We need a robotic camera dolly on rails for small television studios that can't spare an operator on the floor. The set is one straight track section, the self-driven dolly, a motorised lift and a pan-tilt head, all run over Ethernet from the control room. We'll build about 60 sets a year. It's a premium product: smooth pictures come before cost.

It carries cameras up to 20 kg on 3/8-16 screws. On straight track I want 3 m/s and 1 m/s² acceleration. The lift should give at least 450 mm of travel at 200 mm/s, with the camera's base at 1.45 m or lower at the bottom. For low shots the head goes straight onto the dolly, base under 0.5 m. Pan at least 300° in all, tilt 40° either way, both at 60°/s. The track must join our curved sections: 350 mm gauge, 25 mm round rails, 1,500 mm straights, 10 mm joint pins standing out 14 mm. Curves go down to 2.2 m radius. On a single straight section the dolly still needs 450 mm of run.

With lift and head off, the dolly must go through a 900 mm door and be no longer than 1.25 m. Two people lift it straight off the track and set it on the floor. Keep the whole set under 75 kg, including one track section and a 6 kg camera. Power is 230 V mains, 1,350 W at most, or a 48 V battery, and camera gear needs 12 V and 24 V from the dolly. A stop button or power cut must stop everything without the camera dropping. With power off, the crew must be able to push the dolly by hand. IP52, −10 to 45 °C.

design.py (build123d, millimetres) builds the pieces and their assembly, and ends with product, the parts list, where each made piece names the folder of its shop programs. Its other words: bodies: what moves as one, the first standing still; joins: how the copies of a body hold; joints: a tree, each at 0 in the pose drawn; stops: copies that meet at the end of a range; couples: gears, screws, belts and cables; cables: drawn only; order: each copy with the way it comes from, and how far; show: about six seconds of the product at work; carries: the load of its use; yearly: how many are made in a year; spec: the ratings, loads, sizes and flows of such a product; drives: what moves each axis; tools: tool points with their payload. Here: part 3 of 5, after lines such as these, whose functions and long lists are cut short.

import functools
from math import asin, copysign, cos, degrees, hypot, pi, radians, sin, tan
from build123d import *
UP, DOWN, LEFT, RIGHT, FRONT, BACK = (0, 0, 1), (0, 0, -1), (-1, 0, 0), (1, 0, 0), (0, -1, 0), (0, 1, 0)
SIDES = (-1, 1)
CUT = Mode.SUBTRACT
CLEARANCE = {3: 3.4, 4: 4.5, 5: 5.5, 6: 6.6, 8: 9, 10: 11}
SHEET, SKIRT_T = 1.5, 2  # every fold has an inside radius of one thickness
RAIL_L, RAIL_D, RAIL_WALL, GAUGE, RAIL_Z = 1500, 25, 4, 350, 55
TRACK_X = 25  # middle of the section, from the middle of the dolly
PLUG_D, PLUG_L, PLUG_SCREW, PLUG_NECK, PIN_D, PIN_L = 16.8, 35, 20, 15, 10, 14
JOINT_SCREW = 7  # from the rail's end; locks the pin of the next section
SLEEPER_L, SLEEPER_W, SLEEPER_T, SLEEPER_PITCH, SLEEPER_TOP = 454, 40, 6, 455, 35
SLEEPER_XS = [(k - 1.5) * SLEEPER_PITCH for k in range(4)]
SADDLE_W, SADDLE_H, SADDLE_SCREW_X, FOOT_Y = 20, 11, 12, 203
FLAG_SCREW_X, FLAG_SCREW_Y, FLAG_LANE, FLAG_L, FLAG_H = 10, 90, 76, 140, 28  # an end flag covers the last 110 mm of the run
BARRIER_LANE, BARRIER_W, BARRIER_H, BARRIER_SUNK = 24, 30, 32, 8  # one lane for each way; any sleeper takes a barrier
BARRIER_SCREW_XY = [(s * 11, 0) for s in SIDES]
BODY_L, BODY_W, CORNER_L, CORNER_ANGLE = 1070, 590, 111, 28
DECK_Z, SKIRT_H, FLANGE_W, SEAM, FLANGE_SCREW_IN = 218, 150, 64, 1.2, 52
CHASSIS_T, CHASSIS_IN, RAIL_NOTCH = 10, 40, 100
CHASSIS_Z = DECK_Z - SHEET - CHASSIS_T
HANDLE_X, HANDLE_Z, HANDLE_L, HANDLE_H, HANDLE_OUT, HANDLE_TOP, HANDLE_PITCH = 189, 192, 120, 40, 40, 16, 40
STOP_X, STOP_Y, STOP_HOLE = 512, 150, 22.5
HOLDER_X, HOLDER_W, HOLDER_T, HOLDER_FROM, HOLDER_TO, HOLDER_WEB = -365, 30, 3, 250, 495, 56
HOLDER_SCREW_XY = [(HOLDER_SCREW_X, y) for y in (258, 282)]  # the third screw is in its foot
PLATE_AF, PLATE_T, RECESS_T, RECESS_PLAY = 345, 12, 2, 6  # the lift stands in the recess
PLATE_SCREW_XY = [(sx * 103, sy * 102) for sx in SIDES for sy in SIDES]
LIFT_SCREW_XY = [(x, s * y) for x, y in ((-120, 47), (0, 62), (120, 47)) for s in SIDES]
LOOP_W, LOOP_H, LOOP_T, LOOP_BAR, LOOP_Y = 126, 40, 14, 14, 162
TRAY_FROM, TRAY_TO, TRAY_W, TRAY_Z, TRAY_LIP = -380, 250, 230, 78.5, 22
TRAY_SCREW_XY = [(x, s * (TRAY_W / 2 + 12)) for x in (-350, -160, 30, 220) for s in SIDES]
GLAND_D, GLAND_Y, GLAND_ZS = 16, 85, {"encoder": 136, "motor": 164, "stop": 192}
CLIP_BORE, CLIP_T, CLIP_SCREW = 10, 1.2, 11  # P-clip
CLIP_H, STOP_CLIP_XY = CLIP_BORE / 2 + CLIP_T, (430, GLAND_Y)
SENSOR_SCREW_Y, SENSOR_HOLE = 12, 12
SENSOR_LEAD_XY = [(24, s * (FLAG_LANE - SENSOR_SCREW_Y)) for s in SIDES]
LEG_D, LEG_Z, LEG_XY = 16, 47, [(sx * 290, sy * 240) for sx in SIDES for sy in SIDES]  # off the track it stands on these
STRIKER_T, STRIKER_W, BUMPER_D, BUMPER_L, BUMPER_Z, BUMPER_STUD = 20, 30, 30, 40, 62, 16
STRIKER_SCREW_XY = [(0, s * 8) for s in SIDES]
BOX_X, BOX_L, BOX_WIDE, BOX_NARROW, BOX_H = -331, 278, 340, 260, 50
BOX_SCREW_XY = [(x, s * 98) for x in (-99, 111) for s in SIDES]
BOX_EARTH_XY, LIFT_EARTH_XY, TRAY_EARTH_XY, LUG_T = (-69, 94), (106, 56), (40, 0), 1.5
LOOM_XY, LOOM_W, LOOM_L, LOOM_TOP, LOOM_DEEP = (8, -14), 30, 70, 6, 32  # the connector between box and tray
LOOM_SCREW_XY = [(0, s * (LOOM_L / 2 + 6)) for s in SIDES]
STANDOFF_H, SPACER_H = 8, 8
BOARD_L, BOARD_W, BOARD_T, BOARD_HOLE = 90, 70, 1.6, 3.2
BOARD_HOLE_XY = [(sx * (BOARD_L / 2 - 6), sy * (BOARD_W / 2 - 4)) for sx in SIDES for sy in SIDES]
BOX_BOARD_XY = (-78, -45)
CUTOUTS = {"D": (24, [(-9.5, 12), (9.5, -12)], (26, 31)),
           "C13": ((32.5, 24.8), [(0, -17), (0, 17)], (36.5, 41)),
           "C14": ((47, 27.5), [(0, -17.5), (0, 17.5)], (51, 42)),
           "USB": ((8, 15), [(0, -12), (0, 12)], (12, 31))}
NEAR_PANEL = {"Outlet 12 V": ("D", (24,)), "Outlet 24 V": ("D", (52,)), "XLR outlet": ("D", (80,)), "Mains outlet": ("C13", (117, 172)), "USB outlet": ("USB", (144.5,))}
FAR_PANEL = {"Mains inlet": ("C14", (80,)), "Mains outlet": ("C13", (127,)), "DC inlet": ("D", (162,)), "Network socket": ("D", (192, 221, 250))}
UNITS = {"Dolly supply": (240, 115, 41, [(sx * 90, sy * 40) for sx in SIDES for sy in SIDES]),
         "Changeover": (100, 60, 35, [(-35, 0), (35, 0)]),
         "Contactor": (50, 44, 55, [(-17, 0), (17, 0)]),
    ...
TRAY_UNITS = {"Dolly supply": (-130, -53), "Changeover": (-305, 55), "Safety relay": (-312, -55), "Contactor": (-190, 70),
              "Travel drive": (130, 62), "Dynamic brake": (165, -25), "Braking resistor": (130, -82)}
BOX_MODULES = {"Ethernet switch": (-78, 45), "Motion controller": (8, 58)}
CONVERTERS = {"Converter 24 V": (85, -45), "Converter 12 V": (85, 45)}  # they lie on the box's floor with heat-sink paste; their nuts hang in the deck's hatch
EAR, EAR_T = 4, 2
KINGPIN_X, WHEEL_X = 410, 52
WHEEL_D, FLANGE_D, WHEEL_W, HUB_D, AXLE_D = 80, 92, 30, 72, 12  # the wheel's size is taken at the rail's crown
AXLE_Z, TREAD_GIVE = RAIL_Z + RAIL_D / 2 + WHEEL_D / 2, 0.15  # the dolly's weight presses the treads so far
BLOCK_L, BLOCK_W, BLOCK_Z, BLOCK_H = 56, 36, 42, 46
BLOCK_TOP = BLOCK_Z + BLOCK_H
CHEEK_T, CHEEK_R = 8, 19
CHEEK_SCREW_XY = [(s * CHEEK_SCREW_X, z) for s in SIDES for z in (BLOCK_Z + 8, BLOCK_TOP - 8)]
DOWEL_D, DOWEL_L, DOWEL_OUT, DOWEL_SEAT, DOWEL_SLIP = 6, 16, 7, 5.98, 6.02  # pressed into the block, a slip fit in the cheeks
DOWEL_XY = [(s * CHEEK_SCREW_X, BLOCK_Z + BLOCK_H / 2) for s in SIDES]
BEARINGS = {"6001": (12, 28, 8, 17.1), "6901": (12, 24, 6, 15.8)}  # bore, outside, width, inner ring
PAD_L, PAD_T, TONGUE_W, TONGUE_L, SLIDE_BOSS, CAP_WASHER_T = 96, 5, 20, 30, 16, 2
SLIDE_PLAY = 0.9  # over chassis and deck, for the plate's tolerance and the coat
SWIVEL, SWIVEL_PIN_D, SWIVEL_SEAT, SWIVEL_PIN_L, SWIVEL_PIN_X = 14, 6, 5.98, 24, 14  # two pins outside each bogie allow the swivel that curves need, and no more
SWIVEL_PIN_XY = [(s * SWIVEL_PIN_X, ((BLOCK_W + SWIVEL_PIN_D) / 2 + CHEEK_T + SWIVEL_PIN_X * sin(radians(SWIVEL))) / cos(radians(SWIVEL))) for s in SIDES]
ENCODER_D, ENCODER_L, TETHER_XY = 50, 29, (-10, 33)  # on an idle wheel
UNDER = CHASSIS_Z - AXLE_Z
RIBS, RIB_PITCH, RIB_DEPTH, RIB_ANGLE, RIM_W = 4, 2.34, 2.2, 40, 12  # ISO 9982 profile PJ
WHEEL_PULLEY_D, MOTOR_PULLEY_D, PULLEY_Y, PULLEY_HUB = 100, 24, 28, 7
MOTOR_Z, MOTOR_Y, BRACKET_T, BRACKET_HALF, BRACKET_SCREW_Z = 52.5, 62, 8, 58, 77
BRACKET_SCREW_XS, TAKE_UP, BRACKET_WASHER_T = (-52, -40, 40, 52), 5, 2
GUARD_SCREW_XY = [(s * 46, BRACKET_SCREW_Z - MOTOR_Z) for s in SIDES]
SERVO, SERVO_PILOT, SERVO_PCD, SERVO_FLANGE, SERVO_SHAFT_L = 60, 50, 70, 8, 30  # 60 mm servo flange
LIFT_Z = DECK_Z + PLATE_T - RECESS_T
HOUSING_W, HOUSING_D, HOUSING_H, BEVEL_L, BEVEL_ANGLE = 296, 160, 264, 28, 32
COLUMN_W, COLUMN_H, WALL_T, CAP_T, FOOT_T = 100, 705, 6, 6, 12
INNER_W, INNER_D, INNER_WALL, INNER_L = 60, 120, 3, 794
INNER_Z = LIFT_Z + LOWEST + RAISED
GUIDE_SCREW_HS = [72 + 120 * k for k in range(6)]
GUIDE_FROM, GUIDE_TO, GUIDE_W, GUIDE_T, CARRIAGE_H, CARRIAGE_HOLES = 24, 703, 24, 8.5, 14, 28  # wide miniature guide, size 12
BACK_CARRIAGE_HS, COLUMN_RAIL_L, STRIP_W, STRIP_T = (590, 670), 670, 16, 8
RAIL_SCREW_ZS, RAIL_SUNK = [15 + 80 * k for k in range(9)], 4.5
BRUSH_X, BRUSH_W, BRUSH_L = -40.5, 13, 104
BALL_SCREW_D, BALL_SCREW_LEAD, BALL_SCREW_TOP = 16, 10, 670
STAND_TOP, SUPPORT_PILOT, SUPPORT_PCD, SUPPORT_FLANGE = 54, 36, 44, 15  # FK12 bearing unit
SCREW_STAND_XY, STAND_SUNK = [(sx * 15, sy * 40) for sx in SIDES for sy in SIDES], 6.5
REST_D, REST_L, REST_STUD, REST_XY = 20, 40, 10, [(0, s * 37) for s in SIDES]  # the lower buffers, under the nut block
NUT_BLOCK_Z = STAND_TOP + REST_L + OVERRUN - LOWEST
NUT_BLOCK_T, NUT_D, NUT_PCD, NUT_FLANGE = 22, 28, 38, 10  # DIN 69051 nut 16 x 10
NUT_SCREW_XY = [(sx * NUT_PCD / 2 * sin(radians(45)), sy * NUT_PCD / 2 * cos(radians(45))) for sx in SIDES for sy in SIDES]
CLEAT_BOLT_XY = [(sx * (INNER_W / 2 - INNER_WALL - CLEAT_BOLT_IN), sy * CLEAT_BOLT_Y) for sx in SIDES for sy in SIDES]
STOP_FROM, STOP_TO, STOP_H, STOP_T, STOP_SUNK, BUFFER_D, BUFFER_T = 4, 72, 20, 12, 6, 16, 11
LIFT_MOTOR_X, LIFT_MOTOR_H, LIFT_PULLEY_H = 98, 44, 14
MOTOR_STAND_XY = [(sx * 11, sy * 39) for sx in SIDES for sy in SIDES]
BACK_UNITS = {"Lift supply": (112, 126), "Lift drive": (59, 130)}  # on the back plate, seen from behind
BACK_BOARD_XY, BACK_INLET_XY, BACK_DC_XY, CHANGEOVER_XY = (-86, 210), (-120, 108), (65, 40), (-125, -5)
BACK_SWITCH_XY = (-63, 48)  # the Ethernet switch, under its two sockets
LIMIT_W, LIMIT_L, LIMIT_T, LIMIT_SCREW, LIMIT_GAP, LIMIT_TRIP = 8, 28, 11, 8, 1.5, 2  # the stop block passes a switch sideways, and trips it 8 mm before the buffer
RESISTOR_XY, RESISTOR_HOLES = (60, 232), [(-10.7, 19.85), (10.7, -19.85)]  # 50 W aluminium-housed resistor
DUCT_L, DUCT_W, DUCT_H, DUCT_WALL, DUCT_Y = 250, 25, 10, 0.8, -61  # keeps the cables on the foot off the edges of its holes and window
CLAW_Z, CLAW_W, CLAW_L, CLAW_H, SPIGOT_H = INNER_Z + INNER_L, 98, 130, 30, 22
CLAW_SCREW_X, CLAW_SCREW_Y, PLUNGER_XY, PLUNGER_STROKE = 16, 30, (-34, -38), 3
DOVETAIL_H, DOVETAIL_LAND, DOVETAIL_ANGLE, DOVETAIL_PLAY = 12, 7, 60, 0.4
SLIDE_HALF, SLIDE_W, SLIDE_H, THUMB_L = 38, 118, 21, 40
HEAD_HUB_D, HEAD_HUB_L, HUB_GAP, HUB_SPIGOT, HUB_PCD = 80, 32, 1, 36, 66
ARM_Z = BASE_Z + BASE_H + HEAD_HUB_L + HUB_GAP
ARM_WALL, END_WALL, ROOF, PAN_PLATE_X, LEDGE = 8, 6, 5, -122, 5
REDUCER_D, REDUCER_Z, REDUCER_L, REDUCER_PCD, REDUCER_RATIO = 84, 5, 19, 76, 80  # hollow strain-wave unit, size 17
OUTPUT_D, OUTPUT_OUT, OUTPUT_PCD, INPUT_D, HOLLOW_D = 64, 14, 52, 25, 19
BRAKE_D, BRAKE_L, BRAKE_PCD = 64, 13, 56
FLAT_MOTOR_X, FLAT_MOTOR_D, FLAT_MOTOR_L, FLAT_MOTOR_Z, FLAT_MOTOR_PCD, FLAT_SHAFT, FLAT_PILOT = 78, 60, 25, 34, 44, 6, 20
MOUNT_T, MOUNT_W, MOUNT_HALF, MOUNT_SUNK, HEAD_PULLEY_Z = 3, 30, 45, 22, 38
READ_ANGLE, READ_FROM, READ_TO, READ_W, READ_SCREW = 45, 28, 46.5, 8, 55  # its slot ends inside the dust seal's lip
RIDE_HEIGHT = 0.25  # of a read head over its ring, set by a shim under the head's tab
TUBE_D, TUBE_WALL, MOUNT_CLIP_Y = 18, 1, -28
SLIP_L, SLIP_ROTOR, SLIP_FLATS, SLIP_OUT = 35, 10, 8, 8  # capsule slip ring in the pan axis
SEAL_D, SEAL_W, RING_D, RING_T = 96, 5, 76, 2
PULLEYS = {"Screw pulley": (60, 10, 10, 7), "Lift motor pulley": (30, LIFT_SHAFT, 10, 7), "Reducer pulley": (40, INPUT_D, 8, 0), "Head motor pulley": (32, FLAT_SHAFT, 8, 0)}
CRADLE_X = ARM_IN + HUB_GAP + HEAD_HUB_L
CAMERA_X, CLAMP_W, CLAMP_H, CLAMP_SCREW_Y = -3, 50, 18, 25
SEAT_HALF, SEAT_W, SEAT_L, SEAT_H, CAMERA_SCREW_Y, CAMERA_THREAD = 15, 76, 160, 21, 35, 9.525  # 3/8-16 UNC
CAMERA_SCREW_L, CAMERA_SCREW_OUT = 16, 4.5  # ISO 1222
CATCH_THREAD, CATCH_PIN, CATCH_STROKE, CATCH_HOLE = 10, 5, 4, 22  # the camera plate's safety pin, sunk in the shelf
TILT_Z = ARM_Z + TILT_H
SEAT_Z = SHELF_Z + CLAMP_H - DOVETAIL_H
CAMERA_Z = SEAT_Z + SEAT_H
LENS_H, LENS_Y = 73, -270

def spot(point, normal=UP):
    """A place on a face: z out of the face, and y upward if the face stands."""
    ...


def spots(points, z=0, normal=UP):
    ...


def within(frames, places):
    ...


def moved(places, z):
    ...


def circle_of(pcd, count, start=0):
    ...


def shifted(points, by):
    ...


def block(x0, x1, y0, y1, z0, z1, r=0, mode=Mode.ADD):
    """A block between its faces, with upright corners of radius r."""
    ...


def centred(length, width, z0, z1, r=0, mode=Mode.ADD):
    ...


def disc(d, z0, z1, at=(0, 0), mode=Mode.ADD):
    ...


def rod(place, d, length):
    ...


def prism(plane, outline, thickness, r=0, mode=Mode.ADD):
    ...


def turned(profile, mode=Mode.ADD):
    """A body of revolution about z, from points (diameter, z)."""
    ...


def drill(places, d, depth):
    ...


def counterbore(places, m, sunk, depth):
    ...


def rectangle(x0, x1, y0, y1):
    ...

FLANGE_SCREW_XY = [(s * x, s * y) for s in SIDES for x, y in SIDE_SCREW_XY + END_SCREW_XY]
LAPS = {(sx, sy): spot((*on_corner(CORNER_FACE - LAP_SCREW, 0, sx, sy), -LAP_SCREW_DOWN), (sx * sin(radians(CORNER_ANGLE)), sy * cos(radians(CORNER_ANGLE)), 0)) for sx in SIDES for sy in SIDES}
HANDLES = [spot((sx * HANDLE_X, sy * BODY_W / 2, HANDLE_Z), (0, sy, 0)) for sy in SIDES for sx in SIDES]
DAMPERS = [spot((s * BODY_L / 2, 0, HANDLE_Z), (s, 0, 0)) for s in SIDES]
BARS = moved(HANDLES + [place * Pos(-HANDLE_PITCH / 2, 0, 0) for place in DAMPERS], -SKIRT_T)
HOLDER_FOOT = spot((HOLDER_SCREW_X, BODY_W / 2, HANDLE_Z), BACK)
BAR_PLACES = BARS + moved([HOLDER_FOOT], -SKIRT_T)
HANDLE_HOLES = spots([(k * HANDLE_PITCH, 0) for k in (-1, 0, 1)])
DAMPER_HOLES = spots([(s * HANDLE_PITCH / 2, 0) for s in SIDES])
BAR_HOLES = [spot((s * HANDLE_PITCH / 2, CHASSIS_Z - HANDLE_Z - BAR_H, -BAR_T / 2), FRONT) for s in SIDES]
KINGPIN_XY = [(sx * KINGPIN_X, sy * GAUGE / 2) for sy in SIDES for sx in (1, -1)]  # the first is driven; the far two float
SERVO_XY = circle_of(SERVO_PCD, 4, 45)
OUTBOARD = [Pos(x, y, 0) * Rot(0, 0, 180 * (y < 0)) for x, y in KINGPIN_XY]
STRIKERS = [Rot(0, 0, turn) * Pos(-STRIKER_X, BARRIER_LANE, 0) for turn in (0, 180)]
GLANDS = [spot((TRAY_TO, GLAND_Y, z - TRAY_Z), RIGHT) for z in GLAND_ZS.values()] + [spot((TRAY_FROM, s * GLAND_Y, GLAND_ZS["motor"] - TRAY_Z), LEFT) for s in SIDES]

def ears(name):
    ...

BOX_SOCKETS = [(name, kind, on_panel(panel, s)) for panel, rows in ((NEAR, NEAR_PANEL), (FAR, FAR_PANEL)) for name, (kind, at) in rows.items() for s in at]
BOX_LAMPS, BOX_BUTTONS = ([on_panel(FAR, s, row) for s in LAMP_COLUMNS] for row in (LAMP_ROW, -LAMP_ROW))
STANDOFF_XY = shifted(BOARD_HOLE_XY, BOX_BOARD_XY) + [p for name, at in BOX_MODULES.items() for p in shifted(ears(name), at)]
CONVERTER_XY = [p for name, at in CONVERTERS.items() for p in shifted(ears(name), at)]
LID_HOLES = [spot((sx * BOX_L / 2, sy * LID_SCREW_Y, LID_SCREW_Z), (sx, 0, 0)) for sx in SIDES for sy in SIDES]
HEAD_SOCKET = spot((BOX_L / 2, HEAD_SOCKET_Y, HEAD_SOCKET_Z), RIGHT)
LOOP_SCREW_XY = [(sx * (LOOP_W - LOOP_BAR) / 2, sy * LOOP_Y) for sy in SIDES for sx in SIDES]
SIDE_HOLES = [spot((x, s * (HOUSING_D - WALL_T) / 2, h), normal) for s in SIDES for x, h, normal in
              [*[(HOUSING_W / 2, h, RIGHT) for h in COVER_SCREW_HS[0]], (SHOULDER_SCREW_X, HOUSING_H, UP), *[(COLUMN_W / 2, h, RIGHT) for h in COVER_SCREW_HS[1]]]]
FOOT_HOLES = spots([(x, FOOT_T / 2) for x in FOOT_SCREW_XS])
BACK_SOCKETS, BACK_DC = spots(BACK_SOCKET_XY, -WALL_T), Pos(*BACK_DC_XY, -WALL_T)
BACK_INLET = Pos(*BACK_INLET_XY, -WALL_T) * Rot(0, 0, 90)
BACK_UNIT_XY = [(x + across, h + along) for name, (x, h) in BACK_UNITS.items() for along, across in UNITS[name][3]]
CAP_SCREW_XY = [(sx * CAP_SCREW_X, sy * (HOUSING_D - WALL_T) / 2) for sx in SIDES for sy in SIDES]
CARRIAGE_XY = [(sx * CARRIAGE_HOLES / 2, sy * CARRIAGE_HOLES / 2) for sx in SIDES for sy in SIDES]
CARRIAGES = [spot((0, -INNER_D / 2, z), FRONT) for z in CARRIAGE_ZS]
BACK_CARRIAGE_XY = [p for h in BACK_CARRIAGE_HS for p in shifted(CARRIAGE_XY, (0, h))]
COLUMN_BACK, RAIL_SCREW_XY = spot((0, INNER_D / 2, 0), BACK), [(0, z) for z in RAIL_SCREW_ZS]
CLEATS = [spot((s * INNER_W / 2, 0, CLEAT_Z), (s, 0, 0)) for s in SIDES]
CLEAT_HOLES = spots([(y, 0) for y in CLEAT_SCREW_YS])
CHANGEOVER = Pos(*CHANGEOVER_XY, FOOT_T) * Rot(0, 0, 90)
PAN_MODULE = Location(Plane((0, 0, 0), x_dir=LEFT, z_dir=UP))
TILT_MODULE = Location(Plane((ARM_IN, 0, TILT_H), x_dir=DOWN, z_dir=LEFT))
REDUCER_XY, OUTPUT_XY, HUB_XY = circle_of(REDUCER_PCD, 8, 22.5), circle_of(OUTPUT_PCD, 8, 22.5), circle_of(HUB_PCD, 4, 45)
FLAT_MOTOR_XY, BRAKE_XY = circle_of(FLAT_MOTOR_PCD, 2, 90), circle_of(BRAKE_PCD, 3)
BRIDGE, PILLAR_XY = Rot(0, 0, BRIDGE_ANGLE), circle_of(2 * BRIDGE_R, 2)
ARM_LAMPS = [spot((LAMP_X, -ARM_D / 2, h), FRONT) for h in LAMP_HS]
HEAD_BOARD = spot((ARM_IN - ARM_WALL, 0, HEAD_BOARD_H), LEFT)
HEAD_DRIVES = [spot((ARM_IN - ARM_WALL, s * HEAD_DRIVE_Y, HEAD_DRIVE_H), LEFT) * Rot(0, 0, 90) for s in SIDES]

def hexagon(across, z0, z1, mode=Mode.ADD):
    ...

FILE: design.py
def make_gland():
    with BuildPart() as gland:
        turned([(0, -8), (GLAND_D, -8), (GLAND_D, 0), (15, 0), (15, 5.5), (21, 5.5), (21, 20), (15, 25), (0, 25)])
        hexagon(19, 0, 3.5)
        disc(9.5, -8, 25, mode=CUT)
    return gland.part


def make_gland_nut():
    with BuildPart() as nut:
        hexagon(22, 0, 5)
        disc(GLAND_D, 0, 5, mode=CUT)
    return nut.part


def make_cable_clip():
    """The cables run along y, above the origin."""
    with BuildPart() as clip:
        rod(spot((0, -5, CLIP_H), BACK), 2 * CLIP_H, 10)
        block(2, CLIP_SCREW + 4, -5, 5, 0, 2 * CLIP_T)
        drill([spot((0, 5, CLIP_H), BACK)], CLIP_BORE, 10)
        drill(spots([(CLIP_SCREW, 0)], 2 * CLIP_T), CLEARANCE[3], 2 * CLIP_T)
    return clip.part


def make_cable_duct():
    with BuildPart() as duct:
        centred(DUCT_L, DUCT_W, 0, DUCT_H)
        centred(DUCT_L, DUCT_W - 2 * DUCT_WALL, DUCT_WALL, DUCT_H, mode=CUT)
    return duct.part


def make_earth_lug():
    with BuildPart() as lug:
        disc(9, 0, LUG_T)
        block(-12, 0, -2, 2, 0, LUG_T)
        block(-14, -7, -2, 2, 0, 4, 1)
        disc(4.3, 0, LUG_T, mode=CUT)
    return lug.part


def make_spacer(height):
    with BuildPart() as spacer:
        hexagon(5.5, 0, height)
        disc(3, -4.5, 0)
        drill([spot((0, 0, height))], 3, 6)
    return spacer.part


def make_optical_switch():
    with BuildPart() as switch:
        centred(14, 36, -30, 0, 1)
        centred(14, 14, -30, -11, mode=CUT)
        drill(spots([(0, s * SENSOR_SCREW_Y) for s in SIDES]), 3, 7)
    return switch.part


def make_wheel_encoder():
    """z = 0 lies on the cheek, to which a tether ties it against turning."""
    with BuildPart() as case:
        turned([(19.2, 3), (ENCODER_D, 3), (ENCODER_D, ENCODER_L - 1), (ENCODER_D - 2, ENCODER_L), (0, ENCODER_L), (0, 27), (19.2, 27), (19.2, 18.05), (30.1, 18.05), (30.1, 9.95), (19.2, 9.95)])
        x, y = TETHER_XY
        block(x - 4.5, x + 4.5, 14, y + 4.5, 0, 1, 1)
        block(x - 4.5, x + 4.5, 14, 19, 1, 3)
        drill(spots([TETHER_XY], 1), CLEARANCE[3], 1)
    return case.part


def make_encoder_shaft():
    with BuildPart() as shaft:
        turned([(AXLE_D, 2), (19, 2), (19, 10), (30, 10), (30, 18), (19, 18), (19, 26), (AXLE_D, 26)])
        block(-3.5, 3.5, AXLE_D / 2 - 1, AXLE_D / 2 + 1, 2, 26)
    return shaft.part


@functools.cache
def make_servo_case(length, shaft):
    """z = 0 is the flange's face; the encoder, and the lift's brake, sit at the rear."""
    with BuildPart() as case:
        centred(SERVO, SERVO, -length, 0, 4)
        for x, y in SERVO_XY:
            block(x - 5.5, x + 5.5, y - 5.5, y + 5.5, -length, -SERVO_FLANGE, mode=CUT)
        disc(SERVO_PILOT - 0.03, 0, 2.5)
        block(-SERVO / 2 - 14, -SERVO / 2, -17, 17, 8 - length, 34 - length, 2)
        disc(shaft + 0.1, -10, 2.5, mode=CUT)
        disc(30.4, -60.1, -9.9, mode=CUT)
        drill(spots(SERVO_XY), CLEARANCE[5], SERVO_FLANGE)
    return case.part


@functools.cache
def make_servo_rotor(shaft):
    with BuildPart() as rotor:
        turned([(0, -60), (30, -60), (30, -10), (shaft, -10), (shaft, SERVO_SHAFT_L - 0.5), (shaft - 1, SERVO_SHAFT_L), (0, SERVO_SHAFT_L)])
        block(-shaft, shaft, -shaft, 1 - shaft / 2, 3, SERVO_SHAFT_L, mode=CUT)
    return rotor.part


def pulley_d(name):
    return PULLEYS[name][0] * 3 / pi - 0.76


def pulley_screw(name):
    """Where the tip of a pulley's set screw meets the flat of its shaft."""
    _, bore, width, hub = PULLEYS[name]
    return spot((0, 1 - bore / 2, width + 2 + hub / 2 if hub else width / 2 + 1), FRONT)


@functools.cache
def make_pulley(name):
    teeth, bore, width, hub = PULLEYS[name]
    d = pulley_d(name)
    with BuildPart() as pulley:
        with BuildSketch(Plane.XY.offset(1)):
            Circle(d / 2)
            with PolarLocations(d / 2 - 0.3, teeth):
                Circle(0.9, mode=CUT)
        extrude(amount=width)
        if "motor" in name:
            disc(d + 4, 0, 1)
            disc(d + 4, width + 1, width + 2)
        if hub:
            disc(bore + 12, width + 1, width + 2 + hub)
        disc(bore, 0, width + 2 + hub, mode=CUT)
        drill(moved([pulley_screw(name)], d / 2), 4, d / 2 + 1)
    return pulley.part


@functools.cache
def make_belt(first, second, centres, width, thickness):
    """The back of a belt over two wheels, the second along +x; its teeth or ribs are left off"""
    lean = asin((first - second) / 2 / centres)
    with BuildPart() as belt:
        for grow, mode in ((thickness, Mode.ADD), (0, CUT)):
            a, b = first / 2 + grow, second / 2 + grow
            with BuildSketch():
                with BuildLine():
                    p, q = (a * sin(lean), a * cos(lean)), (centres + b * sin(lean), b * cos(lean))
                    Line(p, q)
                    ThreePointArc(q, (centres + b, 0), (q[0], -q[1]))
                    Line((q[0], -q[1]), (p[0], -p[1]))
                    ThreePointArc((p[0], -p[1]), (-a, 0), p)
                make_face()
            extrude(amount=width / 2, both=True, mode=mode)
    return belt.part


def guide_rail(start, end):
    """z = 0 lies on what carries it, and +z goes into that; y is the height."""
    block(-GUIDE_W / 2, GUIDE_W / 2, start, end, -GUIDE_T, 0)
    for s in SIDES:
        block(s * GUIDE_W / 2 - 1.5, s * GUIDE_W / 2 + 1.5, start, end, -6.8, -4.5, mode=CUT)


def make_guide_rail():
    with BuildPart() as rail:
        guide_rail(GUIDE_FROM, GUIDE_TO)
        drill(spots([(0, h) for h in GUIDE_SCREW_HS]), 4, 7.5)
    return rail.part


def make_column_rail():
    with BuildPart() as rail:
        guide_rail(0, COLUMN_RAIL_L)
        counterbore(spots(RAIL_SCREW_XY, -GUIDE_T, DOWN), 4, RAIL_SUNK, GUIDE_T)
    return rail.part


def make_carriage():
    """z = 0 lies on the inner column, or on the back plate."""
    with BuildPart() as carriage:
        centred(40, 60, 0, CARRIAGE_H - 3.4, 1)
        centred(GUIDE_W + 0.1, 60, CARRIAGE_H - GUIDE_T - 0.05, CARRIAGE_H, mode=CUT)
        for s in SIDES:
            block(s * GUIDE_W / 2 - 1.45, s * GUIDE_W / 2 + 1.45, -30, 30, CARRIAGE_H - 6.75, CARRIAGE_H - 4.55)
        drill(spots(CARRIAGE_XY, 0, DOWN), 3, 4.5)
    return carriage.part


SUPPORT_TOP, LOCK_H = STAND_TOP + SUPPORT_FLANGE, STAND_TOP - 20


def make_ball_screw():
    with BuildPart() as screw:
        turned([(0, LIFT_PULLEY_H), (10, LIFT_PULLEY_H), (10, LOCK_H), (12, LOCK_H), (12, SUPPORT_TOP + 2), (BALL_SCREW_D, SUPPORT_TOP + 2), (BALL_SCREW_D, BALL_SCREW_TOP - 1),
                (BALL_SCREW_D - 2, BALL_SCREW_TOP), (0, BALL_SCREW_TOP)])
        block(-6, 6, -6, -4, LIFT_PULLEY_H, LOCK_H - 1, mode=CUT)
    return screw.part


def make_ball_nut():
    with BuildPart() as nut:
        disc(48, -NUT_FLANGE, 0)
        centred(40, 48, -NUT_FLANGE, 0, mode=Mode.INTERSECT)
        disc(NUT_D - 0.03, 0, 47)
        disc(BALL_SCREW_D + 0.1, -NUT_FLANGE, 47, mode=CUT)
        drill(spots(NUT_SCREW_XY), CLEARANCE[5], NUT_FLANGE)
    return nut.part


def make_support_housing():
    with BuildPart() as housing:
        centred(44, 44, 0, SUPPORT_FLANGE, 5)
        disc(SUPPORT_PILOT - 0.03, -11.5, 0)
        disc(19.6, -12, SUPPORT_FLANGE, mode=CUT)
        disc(24.1, -8.05, 10.05, mode=CUT)
        counterbore(spots(circle_of(SUPPORT_PCD, 4, 45), SUPPORT_FLANGE), 4, 5, SUPPORT_FLANGE)
    return housing.part


def make_support_races():
    """The inner races of the bearing pair, with their collar and lock nut."""
    with BuildPart() as races:
        turned([(12, -20), (19, -20), (19, -8), (24, -8), (24, 10), (19, 10), (19, SUPPORT_FLANGE + 2), (12, SUPPORT_FLANGE + 2)])
    return races.part


def make_buffer():
    with BuildPart() as buffer:
        disc(BUFFER_D, 0, BUFFER_T)
        counterbore([spot((0, 0, BUFFER_T))], 5, 6, BUFFER_T)
    return buffer.part


def make_limit_switch():
    with BuildPart() as switch:
        centred(LIMIT_W, LIMIT_L, 0, LIMIT_T, 1)
        drill(spots([(0, s * LIMIT_SCREW) for s in SIDES], 0, DOWN), 3, 6)
    return switch.part


def make_lift_resistor():
    with BuildPart() as resistor:
        centred(14, 50, 0, 15, 1)
        for x, y in RESISTOR_HOLES:
            block(x - 4.5, x + 4.5, y - 5, y + 5, 0, EAR_T)
        drill(spots(RESISTOR_HOLES, EAR_T), 3.2, EAR_T)
    return resistor.part


def make_brush():
    with BuildPart() as brush:
        centred(BRUSH_W, BRUSH_L, 0, CAP_T + 2, 3.5)
    return brush.part


def make_thumb_screw():
    with BuildPart() as screw:
        turned([(0, -THUMB_L), (5, -THUMB_L), (6, 0.5 - THUMB_L), (6, 0), (19, 0), (21, 1), (21, 17), (19, 18), (0, 18)])
        drill(spots(circle_of(21.4, 24), 18), 1.4, 18)
    return screw.part


def make_plunger_body():
    floor = CLAW_H - DOVETAIL_H
    with BuildPart() as body:
        disc(6, -floor, -0.5)
        hexagon(6, -floor - 6, -floor)
        disc(3.1, -floor - 6, 0, mode=CUT)
    return body.part


def make_safety_pin():
    """The slide plate clicks in over it; its ring is pulled to let the plate out."""
    end = DOVETAIL_H - CLAW_H - 6
    with BuildPart() as pin:
        turned([(0, end - 4), (5, end - 4), (5, end), (3, end), (3, PLUNGER_STROKE - 0.9), (2.2, PLUNGER_STROKE - 0.5), (0, PLUNGER_STROKE - 0.5)])
        with BuildSketch(Plane.YZ), Locations((0, end - 9)):
            Circle(7)
            Circle(5.8, mode=CUT)
        extrude(amount=0.6, both=True)
    return pin.part


def make_catch_body():
    floor = CLAMP_H - DOVETAIL_H
    with BuildPart() as body:
        disc(CATCH_THREAD, -floor, -0.5)
        hexagon(13, -floor - 5, -floor)
        disc(CATCH_PIN + 0.1, -floor - 5, 0, mode=CUT)
    return body.part

def make_catch_pin():
    """The camera plate clicks in over it; its ring folds down out of the shelf, and is pulled to let the plate out."""
    end, tip = DOVETAIL_H - CLAMP_H - 5, CATCH_STROKE - 0.5
    with BuildPart() as pin:
        turned([(0, end - 5), (8, end - 5), (8, end), (CATCH_PIN, end), (CATCH_PIN, tip - 0.5), (CATCH_PIN - 1, tip), (0, tip)])
        with BuildSketch(Plane.XY.offset(end - 4)), Locations((0, 2.5)):
            Circle(7)
            Circle(5.8, mode=CUT)
        extrude(amount=1.2)
    return pin.part


REDUCER_TOP, INPUT_TOP = REDUCER_Z + REDUCER_L, HEAD_PULLEY_Z + 9


def make_reducer_case():
    """The outer ring of the crossed-roller bearing, with the flexspline's flange."""
    with BuildPart() as case:
        turned([(OUTPUT_D + 0.1, REDUCER_Z), (REDUCER_D - 0.04, REDUCER_Z), (REDUCER_D - 0.04, REDUCER_TOP), (INPUT_D + 0.1, REDUCER_TOP), (INPUT_D + 0.1, 15.1), (OUTPUT_D + 0.1, 15.1),
                (OUTPUT_D + 0.1, 13.05), (69.1, 13.05), (69.1, 7.95), (OUTPUT_D + 0.1, 7.95)])
        drill(spots(REDUCER_XY, REDUCER_TOP), CLEARANCE[3], REDUCER_L)
        drill(spots(REDUCER_XY, REDUCER_TOP), 6, REDUCER_L - 15.5)
        drill(spots(BRAKE_XY, REDUCER_TOP), 3, 6)
    return case.part


def make_reducer_output():
    d = OUTPUT_D - 0.04
    with BuildPart() as output:
        turned([(HOLLOW_D, -OUTPUT_OUT), (d, -OUTPUT_OUT), (d, 8), (69, 8), (69, 13), (d, 13), (d, 15), (INPUT_D + 0.1, 15), (INPUT_D + 0.1, 6.05), (40.1, 6.05), (40.1, -2.05), (HOLLOW_D, -2.05)])
        drill(spots(OUTPUT_XY, -OUTPUT_OUT, DOWN), 4, 10)
    return output.part


def make_reducer_input():
    """The hollow shaft with its wave generator."""
    with BuildPart() as shaft:
        turned([(HOLLOW_D, -2), (40, -2), (40, 6), (INPUT_D, 6), (INPUT_D, INPUT_TOP), (HOLLOW_D + 2, INPUT_TOP), (HOLLOW_D, INPUT_TOP - 1)])
        block(-INPUT_D, INPUT_D, -INPUT_D, 1 - INPUT_D / 2, REDUCER_TOP + 1, INPUT_TOP, mode=CUT)
    return shaft.part


def make_slip_ring():
    with BuildPart() as case:
        d, neck = TUBE_D - 2 * TUBE_WALL - 0.1, SLIP_ROTOR + 0.2
        turned([(0, -SLIP_L), (d, -SLIP_L), (d, 0), (neck, 0), (neck, -3.95), (13.1, -3.95), (13.1, -30.05), (0, -30.05)])
    return case.part


def make_slip_rotor():
    """Its leads leave at its side; the flats that turn it reach up to its end."""
    with BuildPart() as rotor:
        turned([(0, -30), (13, -30), (13, -4), (SLIP_ROTOR, -4), (SLIP_ROTOR, SLIP_OUT), (0, SLIP_OUT)])
        for s in SIDES:
            block(-SLIP_ROTOR, SLIP_ROTOR, s * (SLIP_FLATS / 2 + 1) - 1, s * (SLIP_FLATS / 2 + 1) + 1, 0.5, SLIP_OUT, mode=CUT)
    return rotor.part


def make_brake_magnet():
    with BuildPart() as magnet:
        turned([(32, 0), (BRAKE_D, 0), (BRAKE_D, BRAKE_L), (32, BRAKE_L), (32, 11.1), (48.4, 11.1), (48.4, 8.9), (32, 8.9)])
        drill(spots(BRAKE_XY, BRAKE_L), CLEARANCE[3], BRAKE_L)
        drill(spots(BRAKE_XY, BRAKE_L), 6, 5)
    return magnet.part


def make_brake_disc():
    with BuildPart() as rotor:
        turned([(INPUT_D, 2), (31, 2), (31, 9), (48, 9), (48, 11), (31, 11), (31, BRAKE_L), (INPUT_D, BRAKE_L)])
        block(-5.5, 5.5, -INPUT_D / 2 - 1, 1 - INPUT_D / 2, 2, BRAKE_L)
    return rotor.part


def make_flat_motor_case():
    with BuildPart() as case:
        turned([(0, -FLAT_MOTOR_L), (FLAT_MOTOR_D, -FLAT_MOTOR_L), (FLAT_MOTOR_D, 0), (FLAT_PILOT - 0.05, 0), (FLAT_PILOT - 0.05, 2), (FLAT_SHAFT + 0.1, 2), (FLAT_SHAFT + 0.1, -7.9),
                (36.4, -7.9), (36.4, -18.1), (0, -18.1)])
        drill(spots(FLAT_MOTOR_XY), 3, 6.5)
    return case.part


def make_flat_motor_rotor():
    top = INPUT_TOP + 1 - FLAT_MOTOR_Z
    with BuildPart() as rotor:
        turned([(0, -18), (36, -18), (36, -8), (FLAT_SHAFT, -8), (FLAT_SHAFT, top), (0, top)])
        block(-FLAT_SHAFT, FLAT_SHAFT, -FLAT_SHAFT, 1 - FLAT_SHAFT / 2, 3, top, mode=CUT)
    return rotor.part


def make_read_head():
    """Its nose stands out of the wall, over the whole width of the ring."""
    with BuildPart() as head:
        block(READ_FROM, READ_TO - 0.2, 0.2 - READ_W / 2, READ_W / 2 - 0.2, 0, ARM_WALL, 3.7)
        block(READ_FROM, RING_D / 2 + 0.5, 0.2 - READ_W / 2, READ_W / 2 - 0.2, RIDE_HEIGHT - HUB_GAP, 0, 1)
        disc(OUTPUT_D + 1, -HUB_GAP, ARM_WALL, mode=CUT)
        disc(REDUCER_D + 0.6, REDUCER_Z - 0.2, ARM_WALL, mode=CUT)
        block(REDUCER_D / 2 + 0.5, READ_SCREW + 3.5, -READ_W / 2, READ_W / 2, ARM_WALL, ARM_WALL + 2, 1)
        drill(spots([(READ_SCREW, 0)], ARM_WALL + 2), CLEARANCE[3], 2)
    return head.part


def make_dust_seal():
    """Drawn free: it is stretched over the hub, and its lip is pressed back by the arm."""
    bore = HEAD_HUB_D - 2
    with BuildPart() as seal:
        turned([(bore, HUB_GAP), (SEAL_D - 6, HUB_GAP), (SEAL_D - 2, -0.6), (SEAL_D, -0.6), (SEAL_D, SEAL_W - 2), (SEAL_D - 4, SEAL_W), (bore, SEAL_W)])
    return seal.part


def make_cradle_cap():
    with BuildPart() as cap:
        turned([(HUB_SPIGOT - 5, -8), (HUB_SPIGOT - 1, -8), (HUB_SPIGOT + 0.8, -6), (HUB_SPIGOT + 0.8, 0), (52, 0), (50, 1.5), (0, 1.5), (0, 0), (HUB_SPIGOT - 5, 0)])
    return cap.part


def make_camera_screw():
    with BuildPart() as screw:
        turned([(0, -CAMERA_SCREW_L), (CAMERA_THREAD, -CAMERA_SCREW_L), (CAMERA_THREAD, 0), (15, 0), (15, 5), (0, 5)])
        centred(15, 2, 2.5, 5, mode=CUT)
    return screw.part


def lengthwise(x0, x1, z0, z1, y0, y1, r, mode=Mode.ADD):
    """A rounded block along the camera's lens."""
    prism(Plane.XZ.offset(-y1), rectangle(x0, x1, z0, z1), y1 - y0, r, mode)


def make_camera():
    """The shoulder camcorder that the head carries; z = 0 is its base"""
    with BuildPart() as camera:
        lengthwise(-52, 56, 0, 22, -120, 110, 4)
        lengthwise(-70, -40, 5, 22, -120, 60, 6)
        lengthwise(-62, 68, 18, 172, -112, 165, 12)
        lengthwise(-44, 50, 40, 165, 165, 215, 8)  # battery
        rod(spot((3, -112, LENS_H), FRONT), 92, 118)
        lengthwise(-70, 76, 18, 130, LENS_Y, -226, 20)  # lens hood
        lengthwise(-63, 69, 25, 123, LENS_Y, LENS_Y + 22, 14, CUT)
        lengthwise(-100, -35, 20, 112, -216, -122, 26)  # zoom grip and its strap
        prism(Plane.XZ.offset(140), [(-142, 80), (-144, 20), (-118, 16), (-104, 2), (-90, 8), (-88, 40), (-108, 40)], 40, 3)
        lengthwise(-30, 36, 160, 182, -128, -70, 6)
        lengthwise(-41, 52, 178, 238, -150, -88, 8)  # viewfinder
        rod(spot((52, -112, 203), RIGHT), 82, 38)
        lengthwise(88, 180, 173, 241, -150, -62, 8)
        lengthwise(104, 162, 238, 248, -135, -75, 4)
        lengthwise(122, 146, 168, 176, -140, -110, 3)
        for x in (-24, 10, 34):
            block(x - 9, x + 9, -153, -148, 207, 221, 1)
            rod(spot((x, -153, 214), FRONT), 7, 1.5)
        for x in (-26, -3, 16, 35):
            rod(spot((x, -150, 193), FRONT), 12, 4)
        block(-33, -15, -152, -148, 226, 234, 1)  # tally lamp
        rod(spot((3, LENS_Y + 22, LENS_H), FRONT), 96, 5)  # front ring of the lens
        drill([spot((3, LENS_Y + 17, LENS_H), FRONT)], 86.4, 5)
        for x in (-36, -12, 6, 30):  # switches under the lens
            block(x - 7, x + 7, -123, -118, 6, 14, 1)
        with BuildSketch(Plane.XZ.offset(110)), Locations((-64, 184)):  # the microphone's lead
            Circle(13)
            Circle(9.5, mode=CUT)
        extrude(amount=4)
        lengthwise(-15, 21, 245, 268, -120, 112, 9)  # handle
        lengthwise(-12, 18, 165, 250, -100, -72, 6)
        lengthwise(-12, 18, 165, 250, 84, 112, 6)
        lengthwise(-70, -38, 194, 214, -125, -95, 5)  # microphone holder
        lengthwise(-62, -50, 205, 242, -120, -100, 3)
        rod(spot((-84, -75, 216), FRONT), 44, 50)
        lengthwise(-42, 48, 165, 270, 106, 136, 6)  # radio receiver and aerials
        for x in (-33, 38):
            rod(spot((x, 120, 268)), 9, 32)
            rod(spot((x, 120, 298)), 4.5, 62)
            rod(spot((x, 120, 358)), 7, 9)
        drill(spots([(0, s * CAMERA_SCREW_Y) for s in SIDES], 0, DOWN), CAMERA_THREAD, CAMERA_SCREW_OUT + 1)
    return camera.part


def make_lens_glass():
    with BuildPart() as glass:
        with BuildSketch(Plane.XZ):
            with BuildLine():
                Polyline((0, 14), (0, 0), (43, 0), (43, 4))
                RadiusArc((43, 4), (0, 14), -100)
            make_face()
        revolve(axis=Axis.Z)
    return glass.part


def make_windscreen():
    with BuildPart() as foam:
        disc(52, 0, 60)
        fillet(foam.edges().sort_by(Axis.Z)[-1], 22)
    return foam.part


# ---------------------------------------------------------------- where every copy stands

FLIP = Rot(180, 0, 0)


def flipped(places, z=0):
    return [place * Pos(0, 0, z) * FLIP for place in places]


def belt_between(first, second, axis):
    return Location(Plane(first, x_dir=Vector(second) - Vector(first), z_dir=axis))


def socket_screws(sockets, panel):
    return [place * Pos(x, y, panel) for kind, place in sockets for x, y in CUTOUTS[kind][1]]


RAILS = [Pos(TRACK_X, -GAUGE / 2, RAIL_Z), Pos(TRACK_X, GAUGE / 2, RAIL_Z) * Rot(0, 0, 180)]
SLEEPERS = [Pos(TRACK_X + x, 0, SLEEPER_TOP) for x in SLEEPER_XS]
TURNED_SLEEPERS = [sleeper * Rot(0, 0, 180 * (x < 0)) for sleeper, x in zip(SLEEPERS, SLEEPER_XS)]  # those on the left have their barrier's holes in the near lane
BARRIERS = within(TURNED_SLEEPERS[1:3], [Pos(0, BARRIER_LANE, 0)])
SADDLES = within(SLEEPERS, [Pos(0, s * GAUGE / 2, 0) for s in SIDES])
FEET = within(SLEEPERS, [Pos(0, s * FOOT_Y, -SLEEPER_TOP) for s in SIDES])
FLAGS = [sleeper * Rot(0, 0, turn) * Pos(0, FLAG_SCREW_Y, 0) for sleeper, turn in ((SLEEPERS[1], 0), (SLEEPERS[2], 0), (SLEEPERS[1], 180))]
DECK, TRAY, BOX = Pos(0, 0, DECK_Z), Pos(0, 0, TRAY_Z), Pos(BOX_X, 0, DECK_Z)
HALF_TURN = Rot(0, 0, 180)
STOPS = [Pos(s * STOP_X, STOP_Y, DECK_Z + SKIRT_T) for s in (1, -1)]
BOGIES = [Pos(x, y, AXLE_Z) for x, y in KINGPIN_XY]
WHEELS = within(BOGIES, [Pos(s * WHEEL_X, 0, 0) * Rot(-90, 0, 0) for s in (1, -1)])
CHEEKS = within(BOGIES, [spot((0, s * BLOCK_W / 2, 0), (0, s, 0)) for s in (1, -1)])
WHEEL_BEARINGS = within(CHEEKS, [Pos(s * WHEEL_X, 0, 0) for s in SIDES])
KINGPIN_BEARINGS = within(BOGIES, [Pos(0, 0, BLOCK_TOP - BEARINGS["6001"][2]), Pos(0, 0, BLOCK_Z + BEARINGS["6001"][2]) * FLIP])
CAP_WASHERS = [Pos(x, y, DECK_Z + SLIDE_PLAY * (y > 0)) for x, y in KINGPIN_XY]
SWIVEL_PINS = [place for frames, top in ((OUTBOARD[:2], CHASSIS_T - 2), (OUTBOARD[2:], -0.3)) for place in within(frames, spots(SWIVEL_PIN_XY, CHASSIS_Z + top - SWIVEL_PIN_L))]
WHEEL_ENCODER, LOOM = CHEEKS[2] * Pos(WHEEL_X, 0, CHEEK_T), BOX * Pos(*LOOM_XY, SHEET)
MOTOR = BOGIES[0] * Pos(0, MOTOR_Y, MOTOR_Z) * Rot(90, 0, 0)
WHEEL_PULLEYS = [WHEELS[0] * Pos(0, 0, PULLEY_Y), WHEELS[1] * Pos(0, 0, PULLEY_Y + 2 * RIM_W) * Rot(0, 180, 0)]
MOTOR_PULLEY = MOTOR * Pos(0, 0, MOTOR_Y - PULLEY_Y - 2 * RIM_W - PULLEY_HUB)
BRACKET_HOLES = within(CHEEKS[:1], spots([(x, BRACKET_SCREW_Z) for x in BRACKET_SCREW_XS], 0, DOWN))
LIFT, INNER, CLAW, ARM = Pos(0, 0, LIFT_Z), Pos(0, 0, INNER_Z), Pos(0, 0, CLAW_Z), Pos(0, 0, ARM_Z)
FRONT_WALL, BACK_WALL = (LIFT * spot((0, s * HOUSING_D / 2, 0), (0, s, 0)) for s in SIDES)
LIFT_MOTOR, SUPPORT, NUT = LIFT * Pos(LIFT_MOTOR_X, 0, LIFT_MOTOR_H) * FLIP, LIFT * Pos(0, 0, STAND_TOP), INNER * Pos(0, 0, NUT_BLOCK_Z)
PAN, TILT = HEAD_MODULES = [ARM * PAN_MODULE, ARM * TILT_MODULE]
HUBS = flipped(HEAD_MODULES, -HUB_GAP)
FLAT_MOTORS = within(HEAD_MODULES, [Pos(FLAT_MOTOR_X, 0, FLAT_MOTOR_Z)])
MOUNTS = moved(FLAT_MOTORS, MOUNT_T)
BRAKE, CRADLE, CAMERA = TILT * Pos(0, 0, REDUCER_TOP), spot((CRADLE_X, 0, TILT_Z), RIGHT), Pos(CAMERA_X, 0, CAMERA_Z)
COLUMN_RAIL, SLIP_RING, CATCH = INNER * COLUMN_BACK * Rot(0, 180, 0), PAN * BRIDGE * Pos(0, 0, INPUT_TOP), Pos(CAMERA_X, 0, SEAT_Z)
PILLARS = within([PAN * BRIDGE], spots(PILLAR_XY, ARM_WALL))


def on_back(points):
    """Places on the inside of the lift's back plate."""
    return [BACK_WALL * Pos(x, h, -WALL_T) * Rot(0, 180, 0) for x, h in points]


EARTHS = [BOX * Pos(*BOX_EARTH_XY, SHEET), LIFT * Pos(*LIFT_EARTH_XY, FOOT_T), TRAY * Pos(*TRAY_EARTH_XY, SHEET)]
BOARDS = [BOX * Pos(*BOX_BOARD_XY, STANDOFF_H), *moved([*on_back([BACK_BOARD_XY]), ARM * HEAD_BOARD], SPACER_H)]
PLACES = {
    "Rail": RAILS, "Sleeper": TURNED_SLEEPERS, "Saddle": SADDLES, "Levelling foot": FEET, "Flag": FLAGS,
    "Rail pin": within(RAILS, [spot((-RAIL_L / 2, 0, 0), LEFT)]),
    "Rail socket": within(RAILS, [spot((RAIL_L / 2, 0, 0), RIGHT)]),
    "Joiner screw": within(RAILS, spots([(s * (RAIL_L / 2 - PLUG_SCREW), 0) for s in SIDES], -RAIL_D / 2, DOWN)),
    "Joint screw": within(RAILS, [spot((RAIL_L / 2 - JOINT_SCREW, 0, -PIN_D / 2 - 8), DOWN)]),
    "Saddle screw": within(SADDLES, spots([(s * SADDLE_SCREW_X, 0) for s in SIDES], -SLEEPER_T, DOWN)),
    "Foot nut": flipped(FEET, SLEEPER_TOP - SLEEPER_T),
    "Flag screw": within(FLAGS, spots([(s * FLAG_SCREW_X, 0) for s in SIDES], SHEET)),
    "Barrier": BARRIERS, "Barrier screw": within(BARRIERS, spots(BARRIER_SCREW_XY, BARRIER_H - BARRIER_SUNK)),

    "Chassis": [Pos(0, 0, CHASSIS_Z)], "Deck": [DECK], "Front skirt": [DECK], "Rear skirt": [DECK * HALF_TURN], "Right skirt": [DECK], "Left skirt": [DECK * HALF_TURN],
    "Skirt screw": spots(FLANGE_SCREW_XY, DECK_Z + SKIRT_T),
    "Leg": spots(LEG_XY, CHASSIS_Z), "Leg foot": spots(LEG_XY, LEG_Z), "Leg screw": spots(LEG_XY, CHASSIS_Z + CHASSIS_T),
    "Striker": moved(STRIKERS, CHASSIS_Z), "Striker screw": within(STRIKERS, spots(STRIKER_SCREW_XY, CHASSIS_Z + CHASSIS_T)), "Bumper": within(STRIKERS, [spot((STRIKER_T / 2, 0, BUMPER_Z), RIGHT)]),
    "Lap nut": flipped(within([DECK], LAPS.values()), -SKIRT_T),
    "Lap screw": moved(within([DECK], LAPS.values()), SKIRT_T),
    "Backing bar": BARS, "Holder bar": BAR_PLACES[-1:], "Bar screw": within(BAR_PLACES, BAR_HOLES),
    "Handle": HANDLES, "Handle screw": within(HANDLES, moved(HANDLE_HOLES, HANDLE_OUT - 16)),
    "Damper": DAMPERS, "Damper screw": within(DAMPERS, moved(DAMPER_HOLES, 6)),
    "Stop button": STOPS, "Stop button nut": flipped(STOPS, -SKIRT_T),
    "Cable holder": [Pos(HOLDER_X, BODY_W / 2, DECK_Z + SKIRT_T)], "Holder screw": spots(HOLDER_SCREW_XY, DECK_Z + SKIRT_T + HOLDER_T) + moved([HOLDER_FOOT], HOLDER_T),
    "Tray": [TRAY], "Tray screw": spots(TRAY_SCREW_XY, CHASSIS_Z - SHEET, DOWN),
    "Gland": within([TRAY], GLANDS), "Gland nut": flipped(within([TRAY], GLANDS), -SHEET), "Sensor grommet": spots(SENSOR_LEAD_XY, TRAY_Z),
    **{name: [TRAY * Pos(*at, SHEET)] for name, at in TRAY_UNITS.items()},
    "Unit screw": spots([p for name, at in TRAY_UNITS.items() for p in shifted(UNITS[name][3], at)], TRAY_Z, DOWN),
    "Optical switch": [TRAY * Pos(0, s * FLAG_LANE, 0) for s in SIDES],
    "Switch screw": spots([(0, s * FLAG_LANE + k * SENSOR_SCREW_Y) for s in SIDES for k in SIDES], TRAY_Z + SHEET),
    "Box base": [BOX], "Box lid": [BOX], "Box screw": within([BOX], spots(BOX_SCREW_XY, SHEET)),
    "Earth lug": EARTHS, "Earth screw": moved(EARTHS, LUG_T), "Earth nut": flipped(EARTHS[2:], -SHEET),
    "Lid nut": flipped(within([BOX], LID_HOLES), -2 * SHEET), "Lid screw": within([BOX], LID_HOLES),
    "Standoff": within([BOX], spots(STANDOFF_XY)), "Head socket": [BOX * HEAD_SOCKET],
    "Loom socket": [LOOM], "Loom plug": [LOOM], "Loom screw": within([LOOM], spots(LOOM_SCREW_XY, -SHEET, DOWN)),
    **{name: [BOX * Pos(*at, STANDOFF_H)] for name, at in BOX_MODULES.items()},
    **{name: [BOX * Pos(*at, SHEET)] for name, at in CONVERTERS.items()}, "Converter nut": flipped(within([BOX], spots(CONVERTER_XY))),
    **{name: [BOX * place for its, _, place in BOX_SOCKETS if its == name] for name in {**NEAR_PANEL, **FAR_PANEL}},
    "Socket screw": within([BOX], socket_screws([(kind, place) for _, kind, place in BOX_SOCKETS], SHEET)),
    "Lamp": moved(within([BOX], BOX_LAMPS), SHEET) + within([ARM], ARM_LAMPS), "Push button": moved(within([BOX], BOX_BUTTONS), SHEET),
    "Panel nut": flipped(within([BOX], BOX_LAMPS + BOX_BUTTONS)) + flipped([BOX * HEAD_SOCKET], -SHEET),
    "Controller board": BOARDS, "Board screw": within(BOARDS, spots(BOARD_HOLE_XY, BOARD_T)), "Board spacer": within(BOARDS[1:], spots(BOARD_HOLE_XY, -SPACER_H)),
    "Module screw": [BOX * place for name, at in BOX_MODULES.items() for place in spots(shifted(ears(name), at), STANDOFF_H + EAR_T)] + within([BOX], spots(CONVERTER_XY, SHEET + EAR_T))
                    + within(within([ARM], HEAD_DRIVES), spots(ears("Head drive"), EAR_T)) + within([LIFT * CHANGEOVER], spots(ears("Lift changeover"), EAR_T))
                    + within(on_back([BACK_SWITCH_XY]), spots(ears("Lift Ethernet switch"), EAR_T)),
    "Mounting plate": [DECK], "Plate screw": spots(PLATE_SCREW_XY, DECK_Z + PLATE_T), "Lift screw": spots(LIFT_SCREW_XY, DECK_Z, DOWN),
    "Plate handle": [DECK * Pos(0, s * LOOP_Y, PLATE_T) for s in SIDES], "Loop screw": spots(LOOP_SCREW_XY, DECK_Z, DOWN),

    "Bogie block": moved(BOGIES, BLOCK_Z), "Kingpin": moved(BOGIES, BLOCK_TOP),
    "Kingpin bearing inner": KINGPIN_BEARINGS, "Kingpin bearing outer": KINGPIN_BEARINGS,
    "End washer": flipped(BOGIES, BLOCK_Z - 0.1), "End screw": flipped(BOGIES, BLOCK_Z - 1.7),
    "Kingpin pad": moved(BOGIES[:2], UNDER - PAD_T), "Bogie slide": moved(BOGIES[2:], UNDER),
    "Cap washer": CAP_WASHERS, "Kingpin nut": moved(CAP_WASHERS, CAP_WASHER_T), "Swivel pin": SWIVEL_PINS,
    "Motor cheek": CHEEKS[:1], "Cheek": CHEEKS[1:], "Cheek screw": within(CHEEKS, spots(CHEEK_SCREW_XY, CHEEK_T)), "Cheek dowel": within(CHEEKS, spots(DOWEL_XY, DOWEL_OUT - DOWEL_L)),
    "Wheel bearing inner": WHEEL_BEARINGS, "Wheel bearing outer": WHEEL_BEARINGS,
    "Wheel hub": WHEELS, "Wheel tread": WHEELS, "Drive axle": [*WHEELS[:2], WHEELS[3]], "Idle axle": [WHEELS[2], *WHEELS[4:]],
    "Wheel encoder": [WHEEL_ENCODER], "Encoder shaft": [WHEEL_ENCODER], "Tether screw": [WHEEL_ENCODER * Pos(*TETHER_XY, 1)],
    "Wheel pulley": WHEEL_PULLEYS, "Axle set screw": within(WHEEL_PULLEYS, [spot((0, 1 - AXLE_D / 2 - 8, 1.5 * RIM_W), FRONT)]),
    "Motor bracket": [MOTOR], "Travel motor": [MOTOR], "Travel rotor": [MOTOR], "Motor pulley": [MOTOR_PULLEY],
    "Belt guard": [MOTOR], "Guard screw": within([MOTOR], spots(GUARD_SCREW_XY, -SHEET, DOWN)),
    "Bracket screw": moved(BRACKET_HOLES, BRACKET_WASHER_T), "Bracket washer": BRACKET_HOLES,
    "Travel belt": [belt_between((pulley * Pos(0, 0, RIM_W / 2)).position, (KINGPIN_X, (pulley * Pos(0, 0, RIM_W / 2)).position.Y, AXLE_Z + MOTOR_Z), BACK) for pulley in WHEEL_PULLEYS],
    "Servo screw": within([MOTOR, LIFT_MOTOR], spots(SERVO_XY, -SERVO_FLANGE, DOWN)),

    "Lift foot": [LIFT], "Cable duct": [LIFT * Pos(0, DUCT_Y, FOOT_T)], "Lift front": [FRONT_WALL], "Lift back": [BACK_WALL], "Lift side": [LIFT, LIFT * HALF_TURN],
    "Wall screw": within([FRONT_WALL, BACK_WALL], FOOT_HOLES), "Side screw": within([LIFT, LIFT * HALF_TURN], SIDE_HOLES),
    "Lift cap": [LIFT * Pos(0, 0, COLUMN_H)], "Cap screw": spots(CAP_SCREW_XY, LIFT_Z + COLUMN_H + CAP_T), "Brush": [LIFT * Pos(BRUSH_X, 0, COLUMN_H)],
    "Guide rail": moved([FRONT_WALL], -WALL_T), "Guide screw": within([FRONT_WALL], spots([(0, h) for h in GUIDE_SCREW_HS])),
    "Carriage": within([INNER], CARRIAGES) + on_back([(0, h) for h in BACK_CARRIAGE_HS]), "Carriage screw": flipped(within(within([INNER], CARRIAGES), spots(CARRIAGE_XY)), -INNER_WALL),
    "Back carriage screw": within([BACK_WALL], spots(BACK_CARRIAGE_XY)),
    "Column rail": [COLUMN_RAIL], "Nut strip": moved([INNER * COLUMN_BACK], -INNER_WALL), "Rail screw": within([COLUMN_RAIL], spots(RAIL_SCREW_XY, RAIL_SUNK - GUIDE_T, DOWN)),
    "Inner column": [INNER], "Cleat": moved(within([INNER], CLEATS), -INNER_WALL), "Block screw": within(within([INNER], CLEATS), CLEAT_HOLES)[2:],
    "Nut block": [NUT], "Cleat washer": within([NUT], spots(CLEAT_BOLT_XY, 0, DOWN)), "Cleat bolt": within([NUT], spots(CLEAT_BOLT_XY, -1, DOWN)),
    "Ball screw": [LIFT], "Ball nut": [NUT], "Nut screw": within([NUT], spots(NUT_SCREW_XY, -NUT_FLANGE, DOWN)),
    "Stop block": [INNER * CLEATS[0]], "Stop screw": within([INNER * CLEATS[0]], moved(CLEAT_HOLES[:2], STOP_T - STOP_SUNK)),

    "Screw stand": [SUPPORT], "Lower buffer": within([SUPPORT], spots(REST_XY)),
    "Stand washer": within([LIFT], spots(SCREW_STAND_XY, STAND_SUNK, DOWN)), "Stand screw": within([LIFT], spots(SCREW_STAND_XY, STAND_SUNK - 1, DOWN)),
    "Support housing": [SUPPORT], "Support races": [SUPPORT], "Support screw": within([SUPPORT], spots(circle_of(SUPPORT_PCD, 4, 45), SUPPORT_FLANGE - 5)),
    "Motor stand": [LIFT_MOTOR * FLIP], "Tension washer": within([LIFT_MOTOR * FLIP], spots(MOTOR_STAND_XY)), "Tension screw": within([LIFT_MOTOR * FLIP], spots(MOTOR_STAND_XY, 1)),
    "Lift motor": [LIFT_MOTOR], "Lift rotor": [LIFT_MOTOR],
    "Screw pulley": [LIFT * Pos(0, 0, LIFT_PULLEY_H)], "Lift motor pulley": [LIFT * Pos(LIFT_MOTOR_X, 0, LIFT_PULLEY_H) * HALF_TURN], "Lift belt": [LIFT * Pos(0, 0, LIFT_PULLEY_H + 6)],
    **{name: within(on_back([at]), [Rot(0, 0, 90)]) for name, at in BACK_UNITS.items()}, "Back screw": within([BACK_WALL], spots(BACK_UNIT_XY)),
    "Lift socket screw": within([BACK_WALL], socket_screws([("D", place) for place in (*BACK_SOCKETS, BACK_DC)] + [("C14", BACK_INLET)], WALL_T)), "Lift changeover": [LIFT * CHANGEOVER],
    "Lift Ethernet switch": on_back([BACK_SWITCH_XY]),
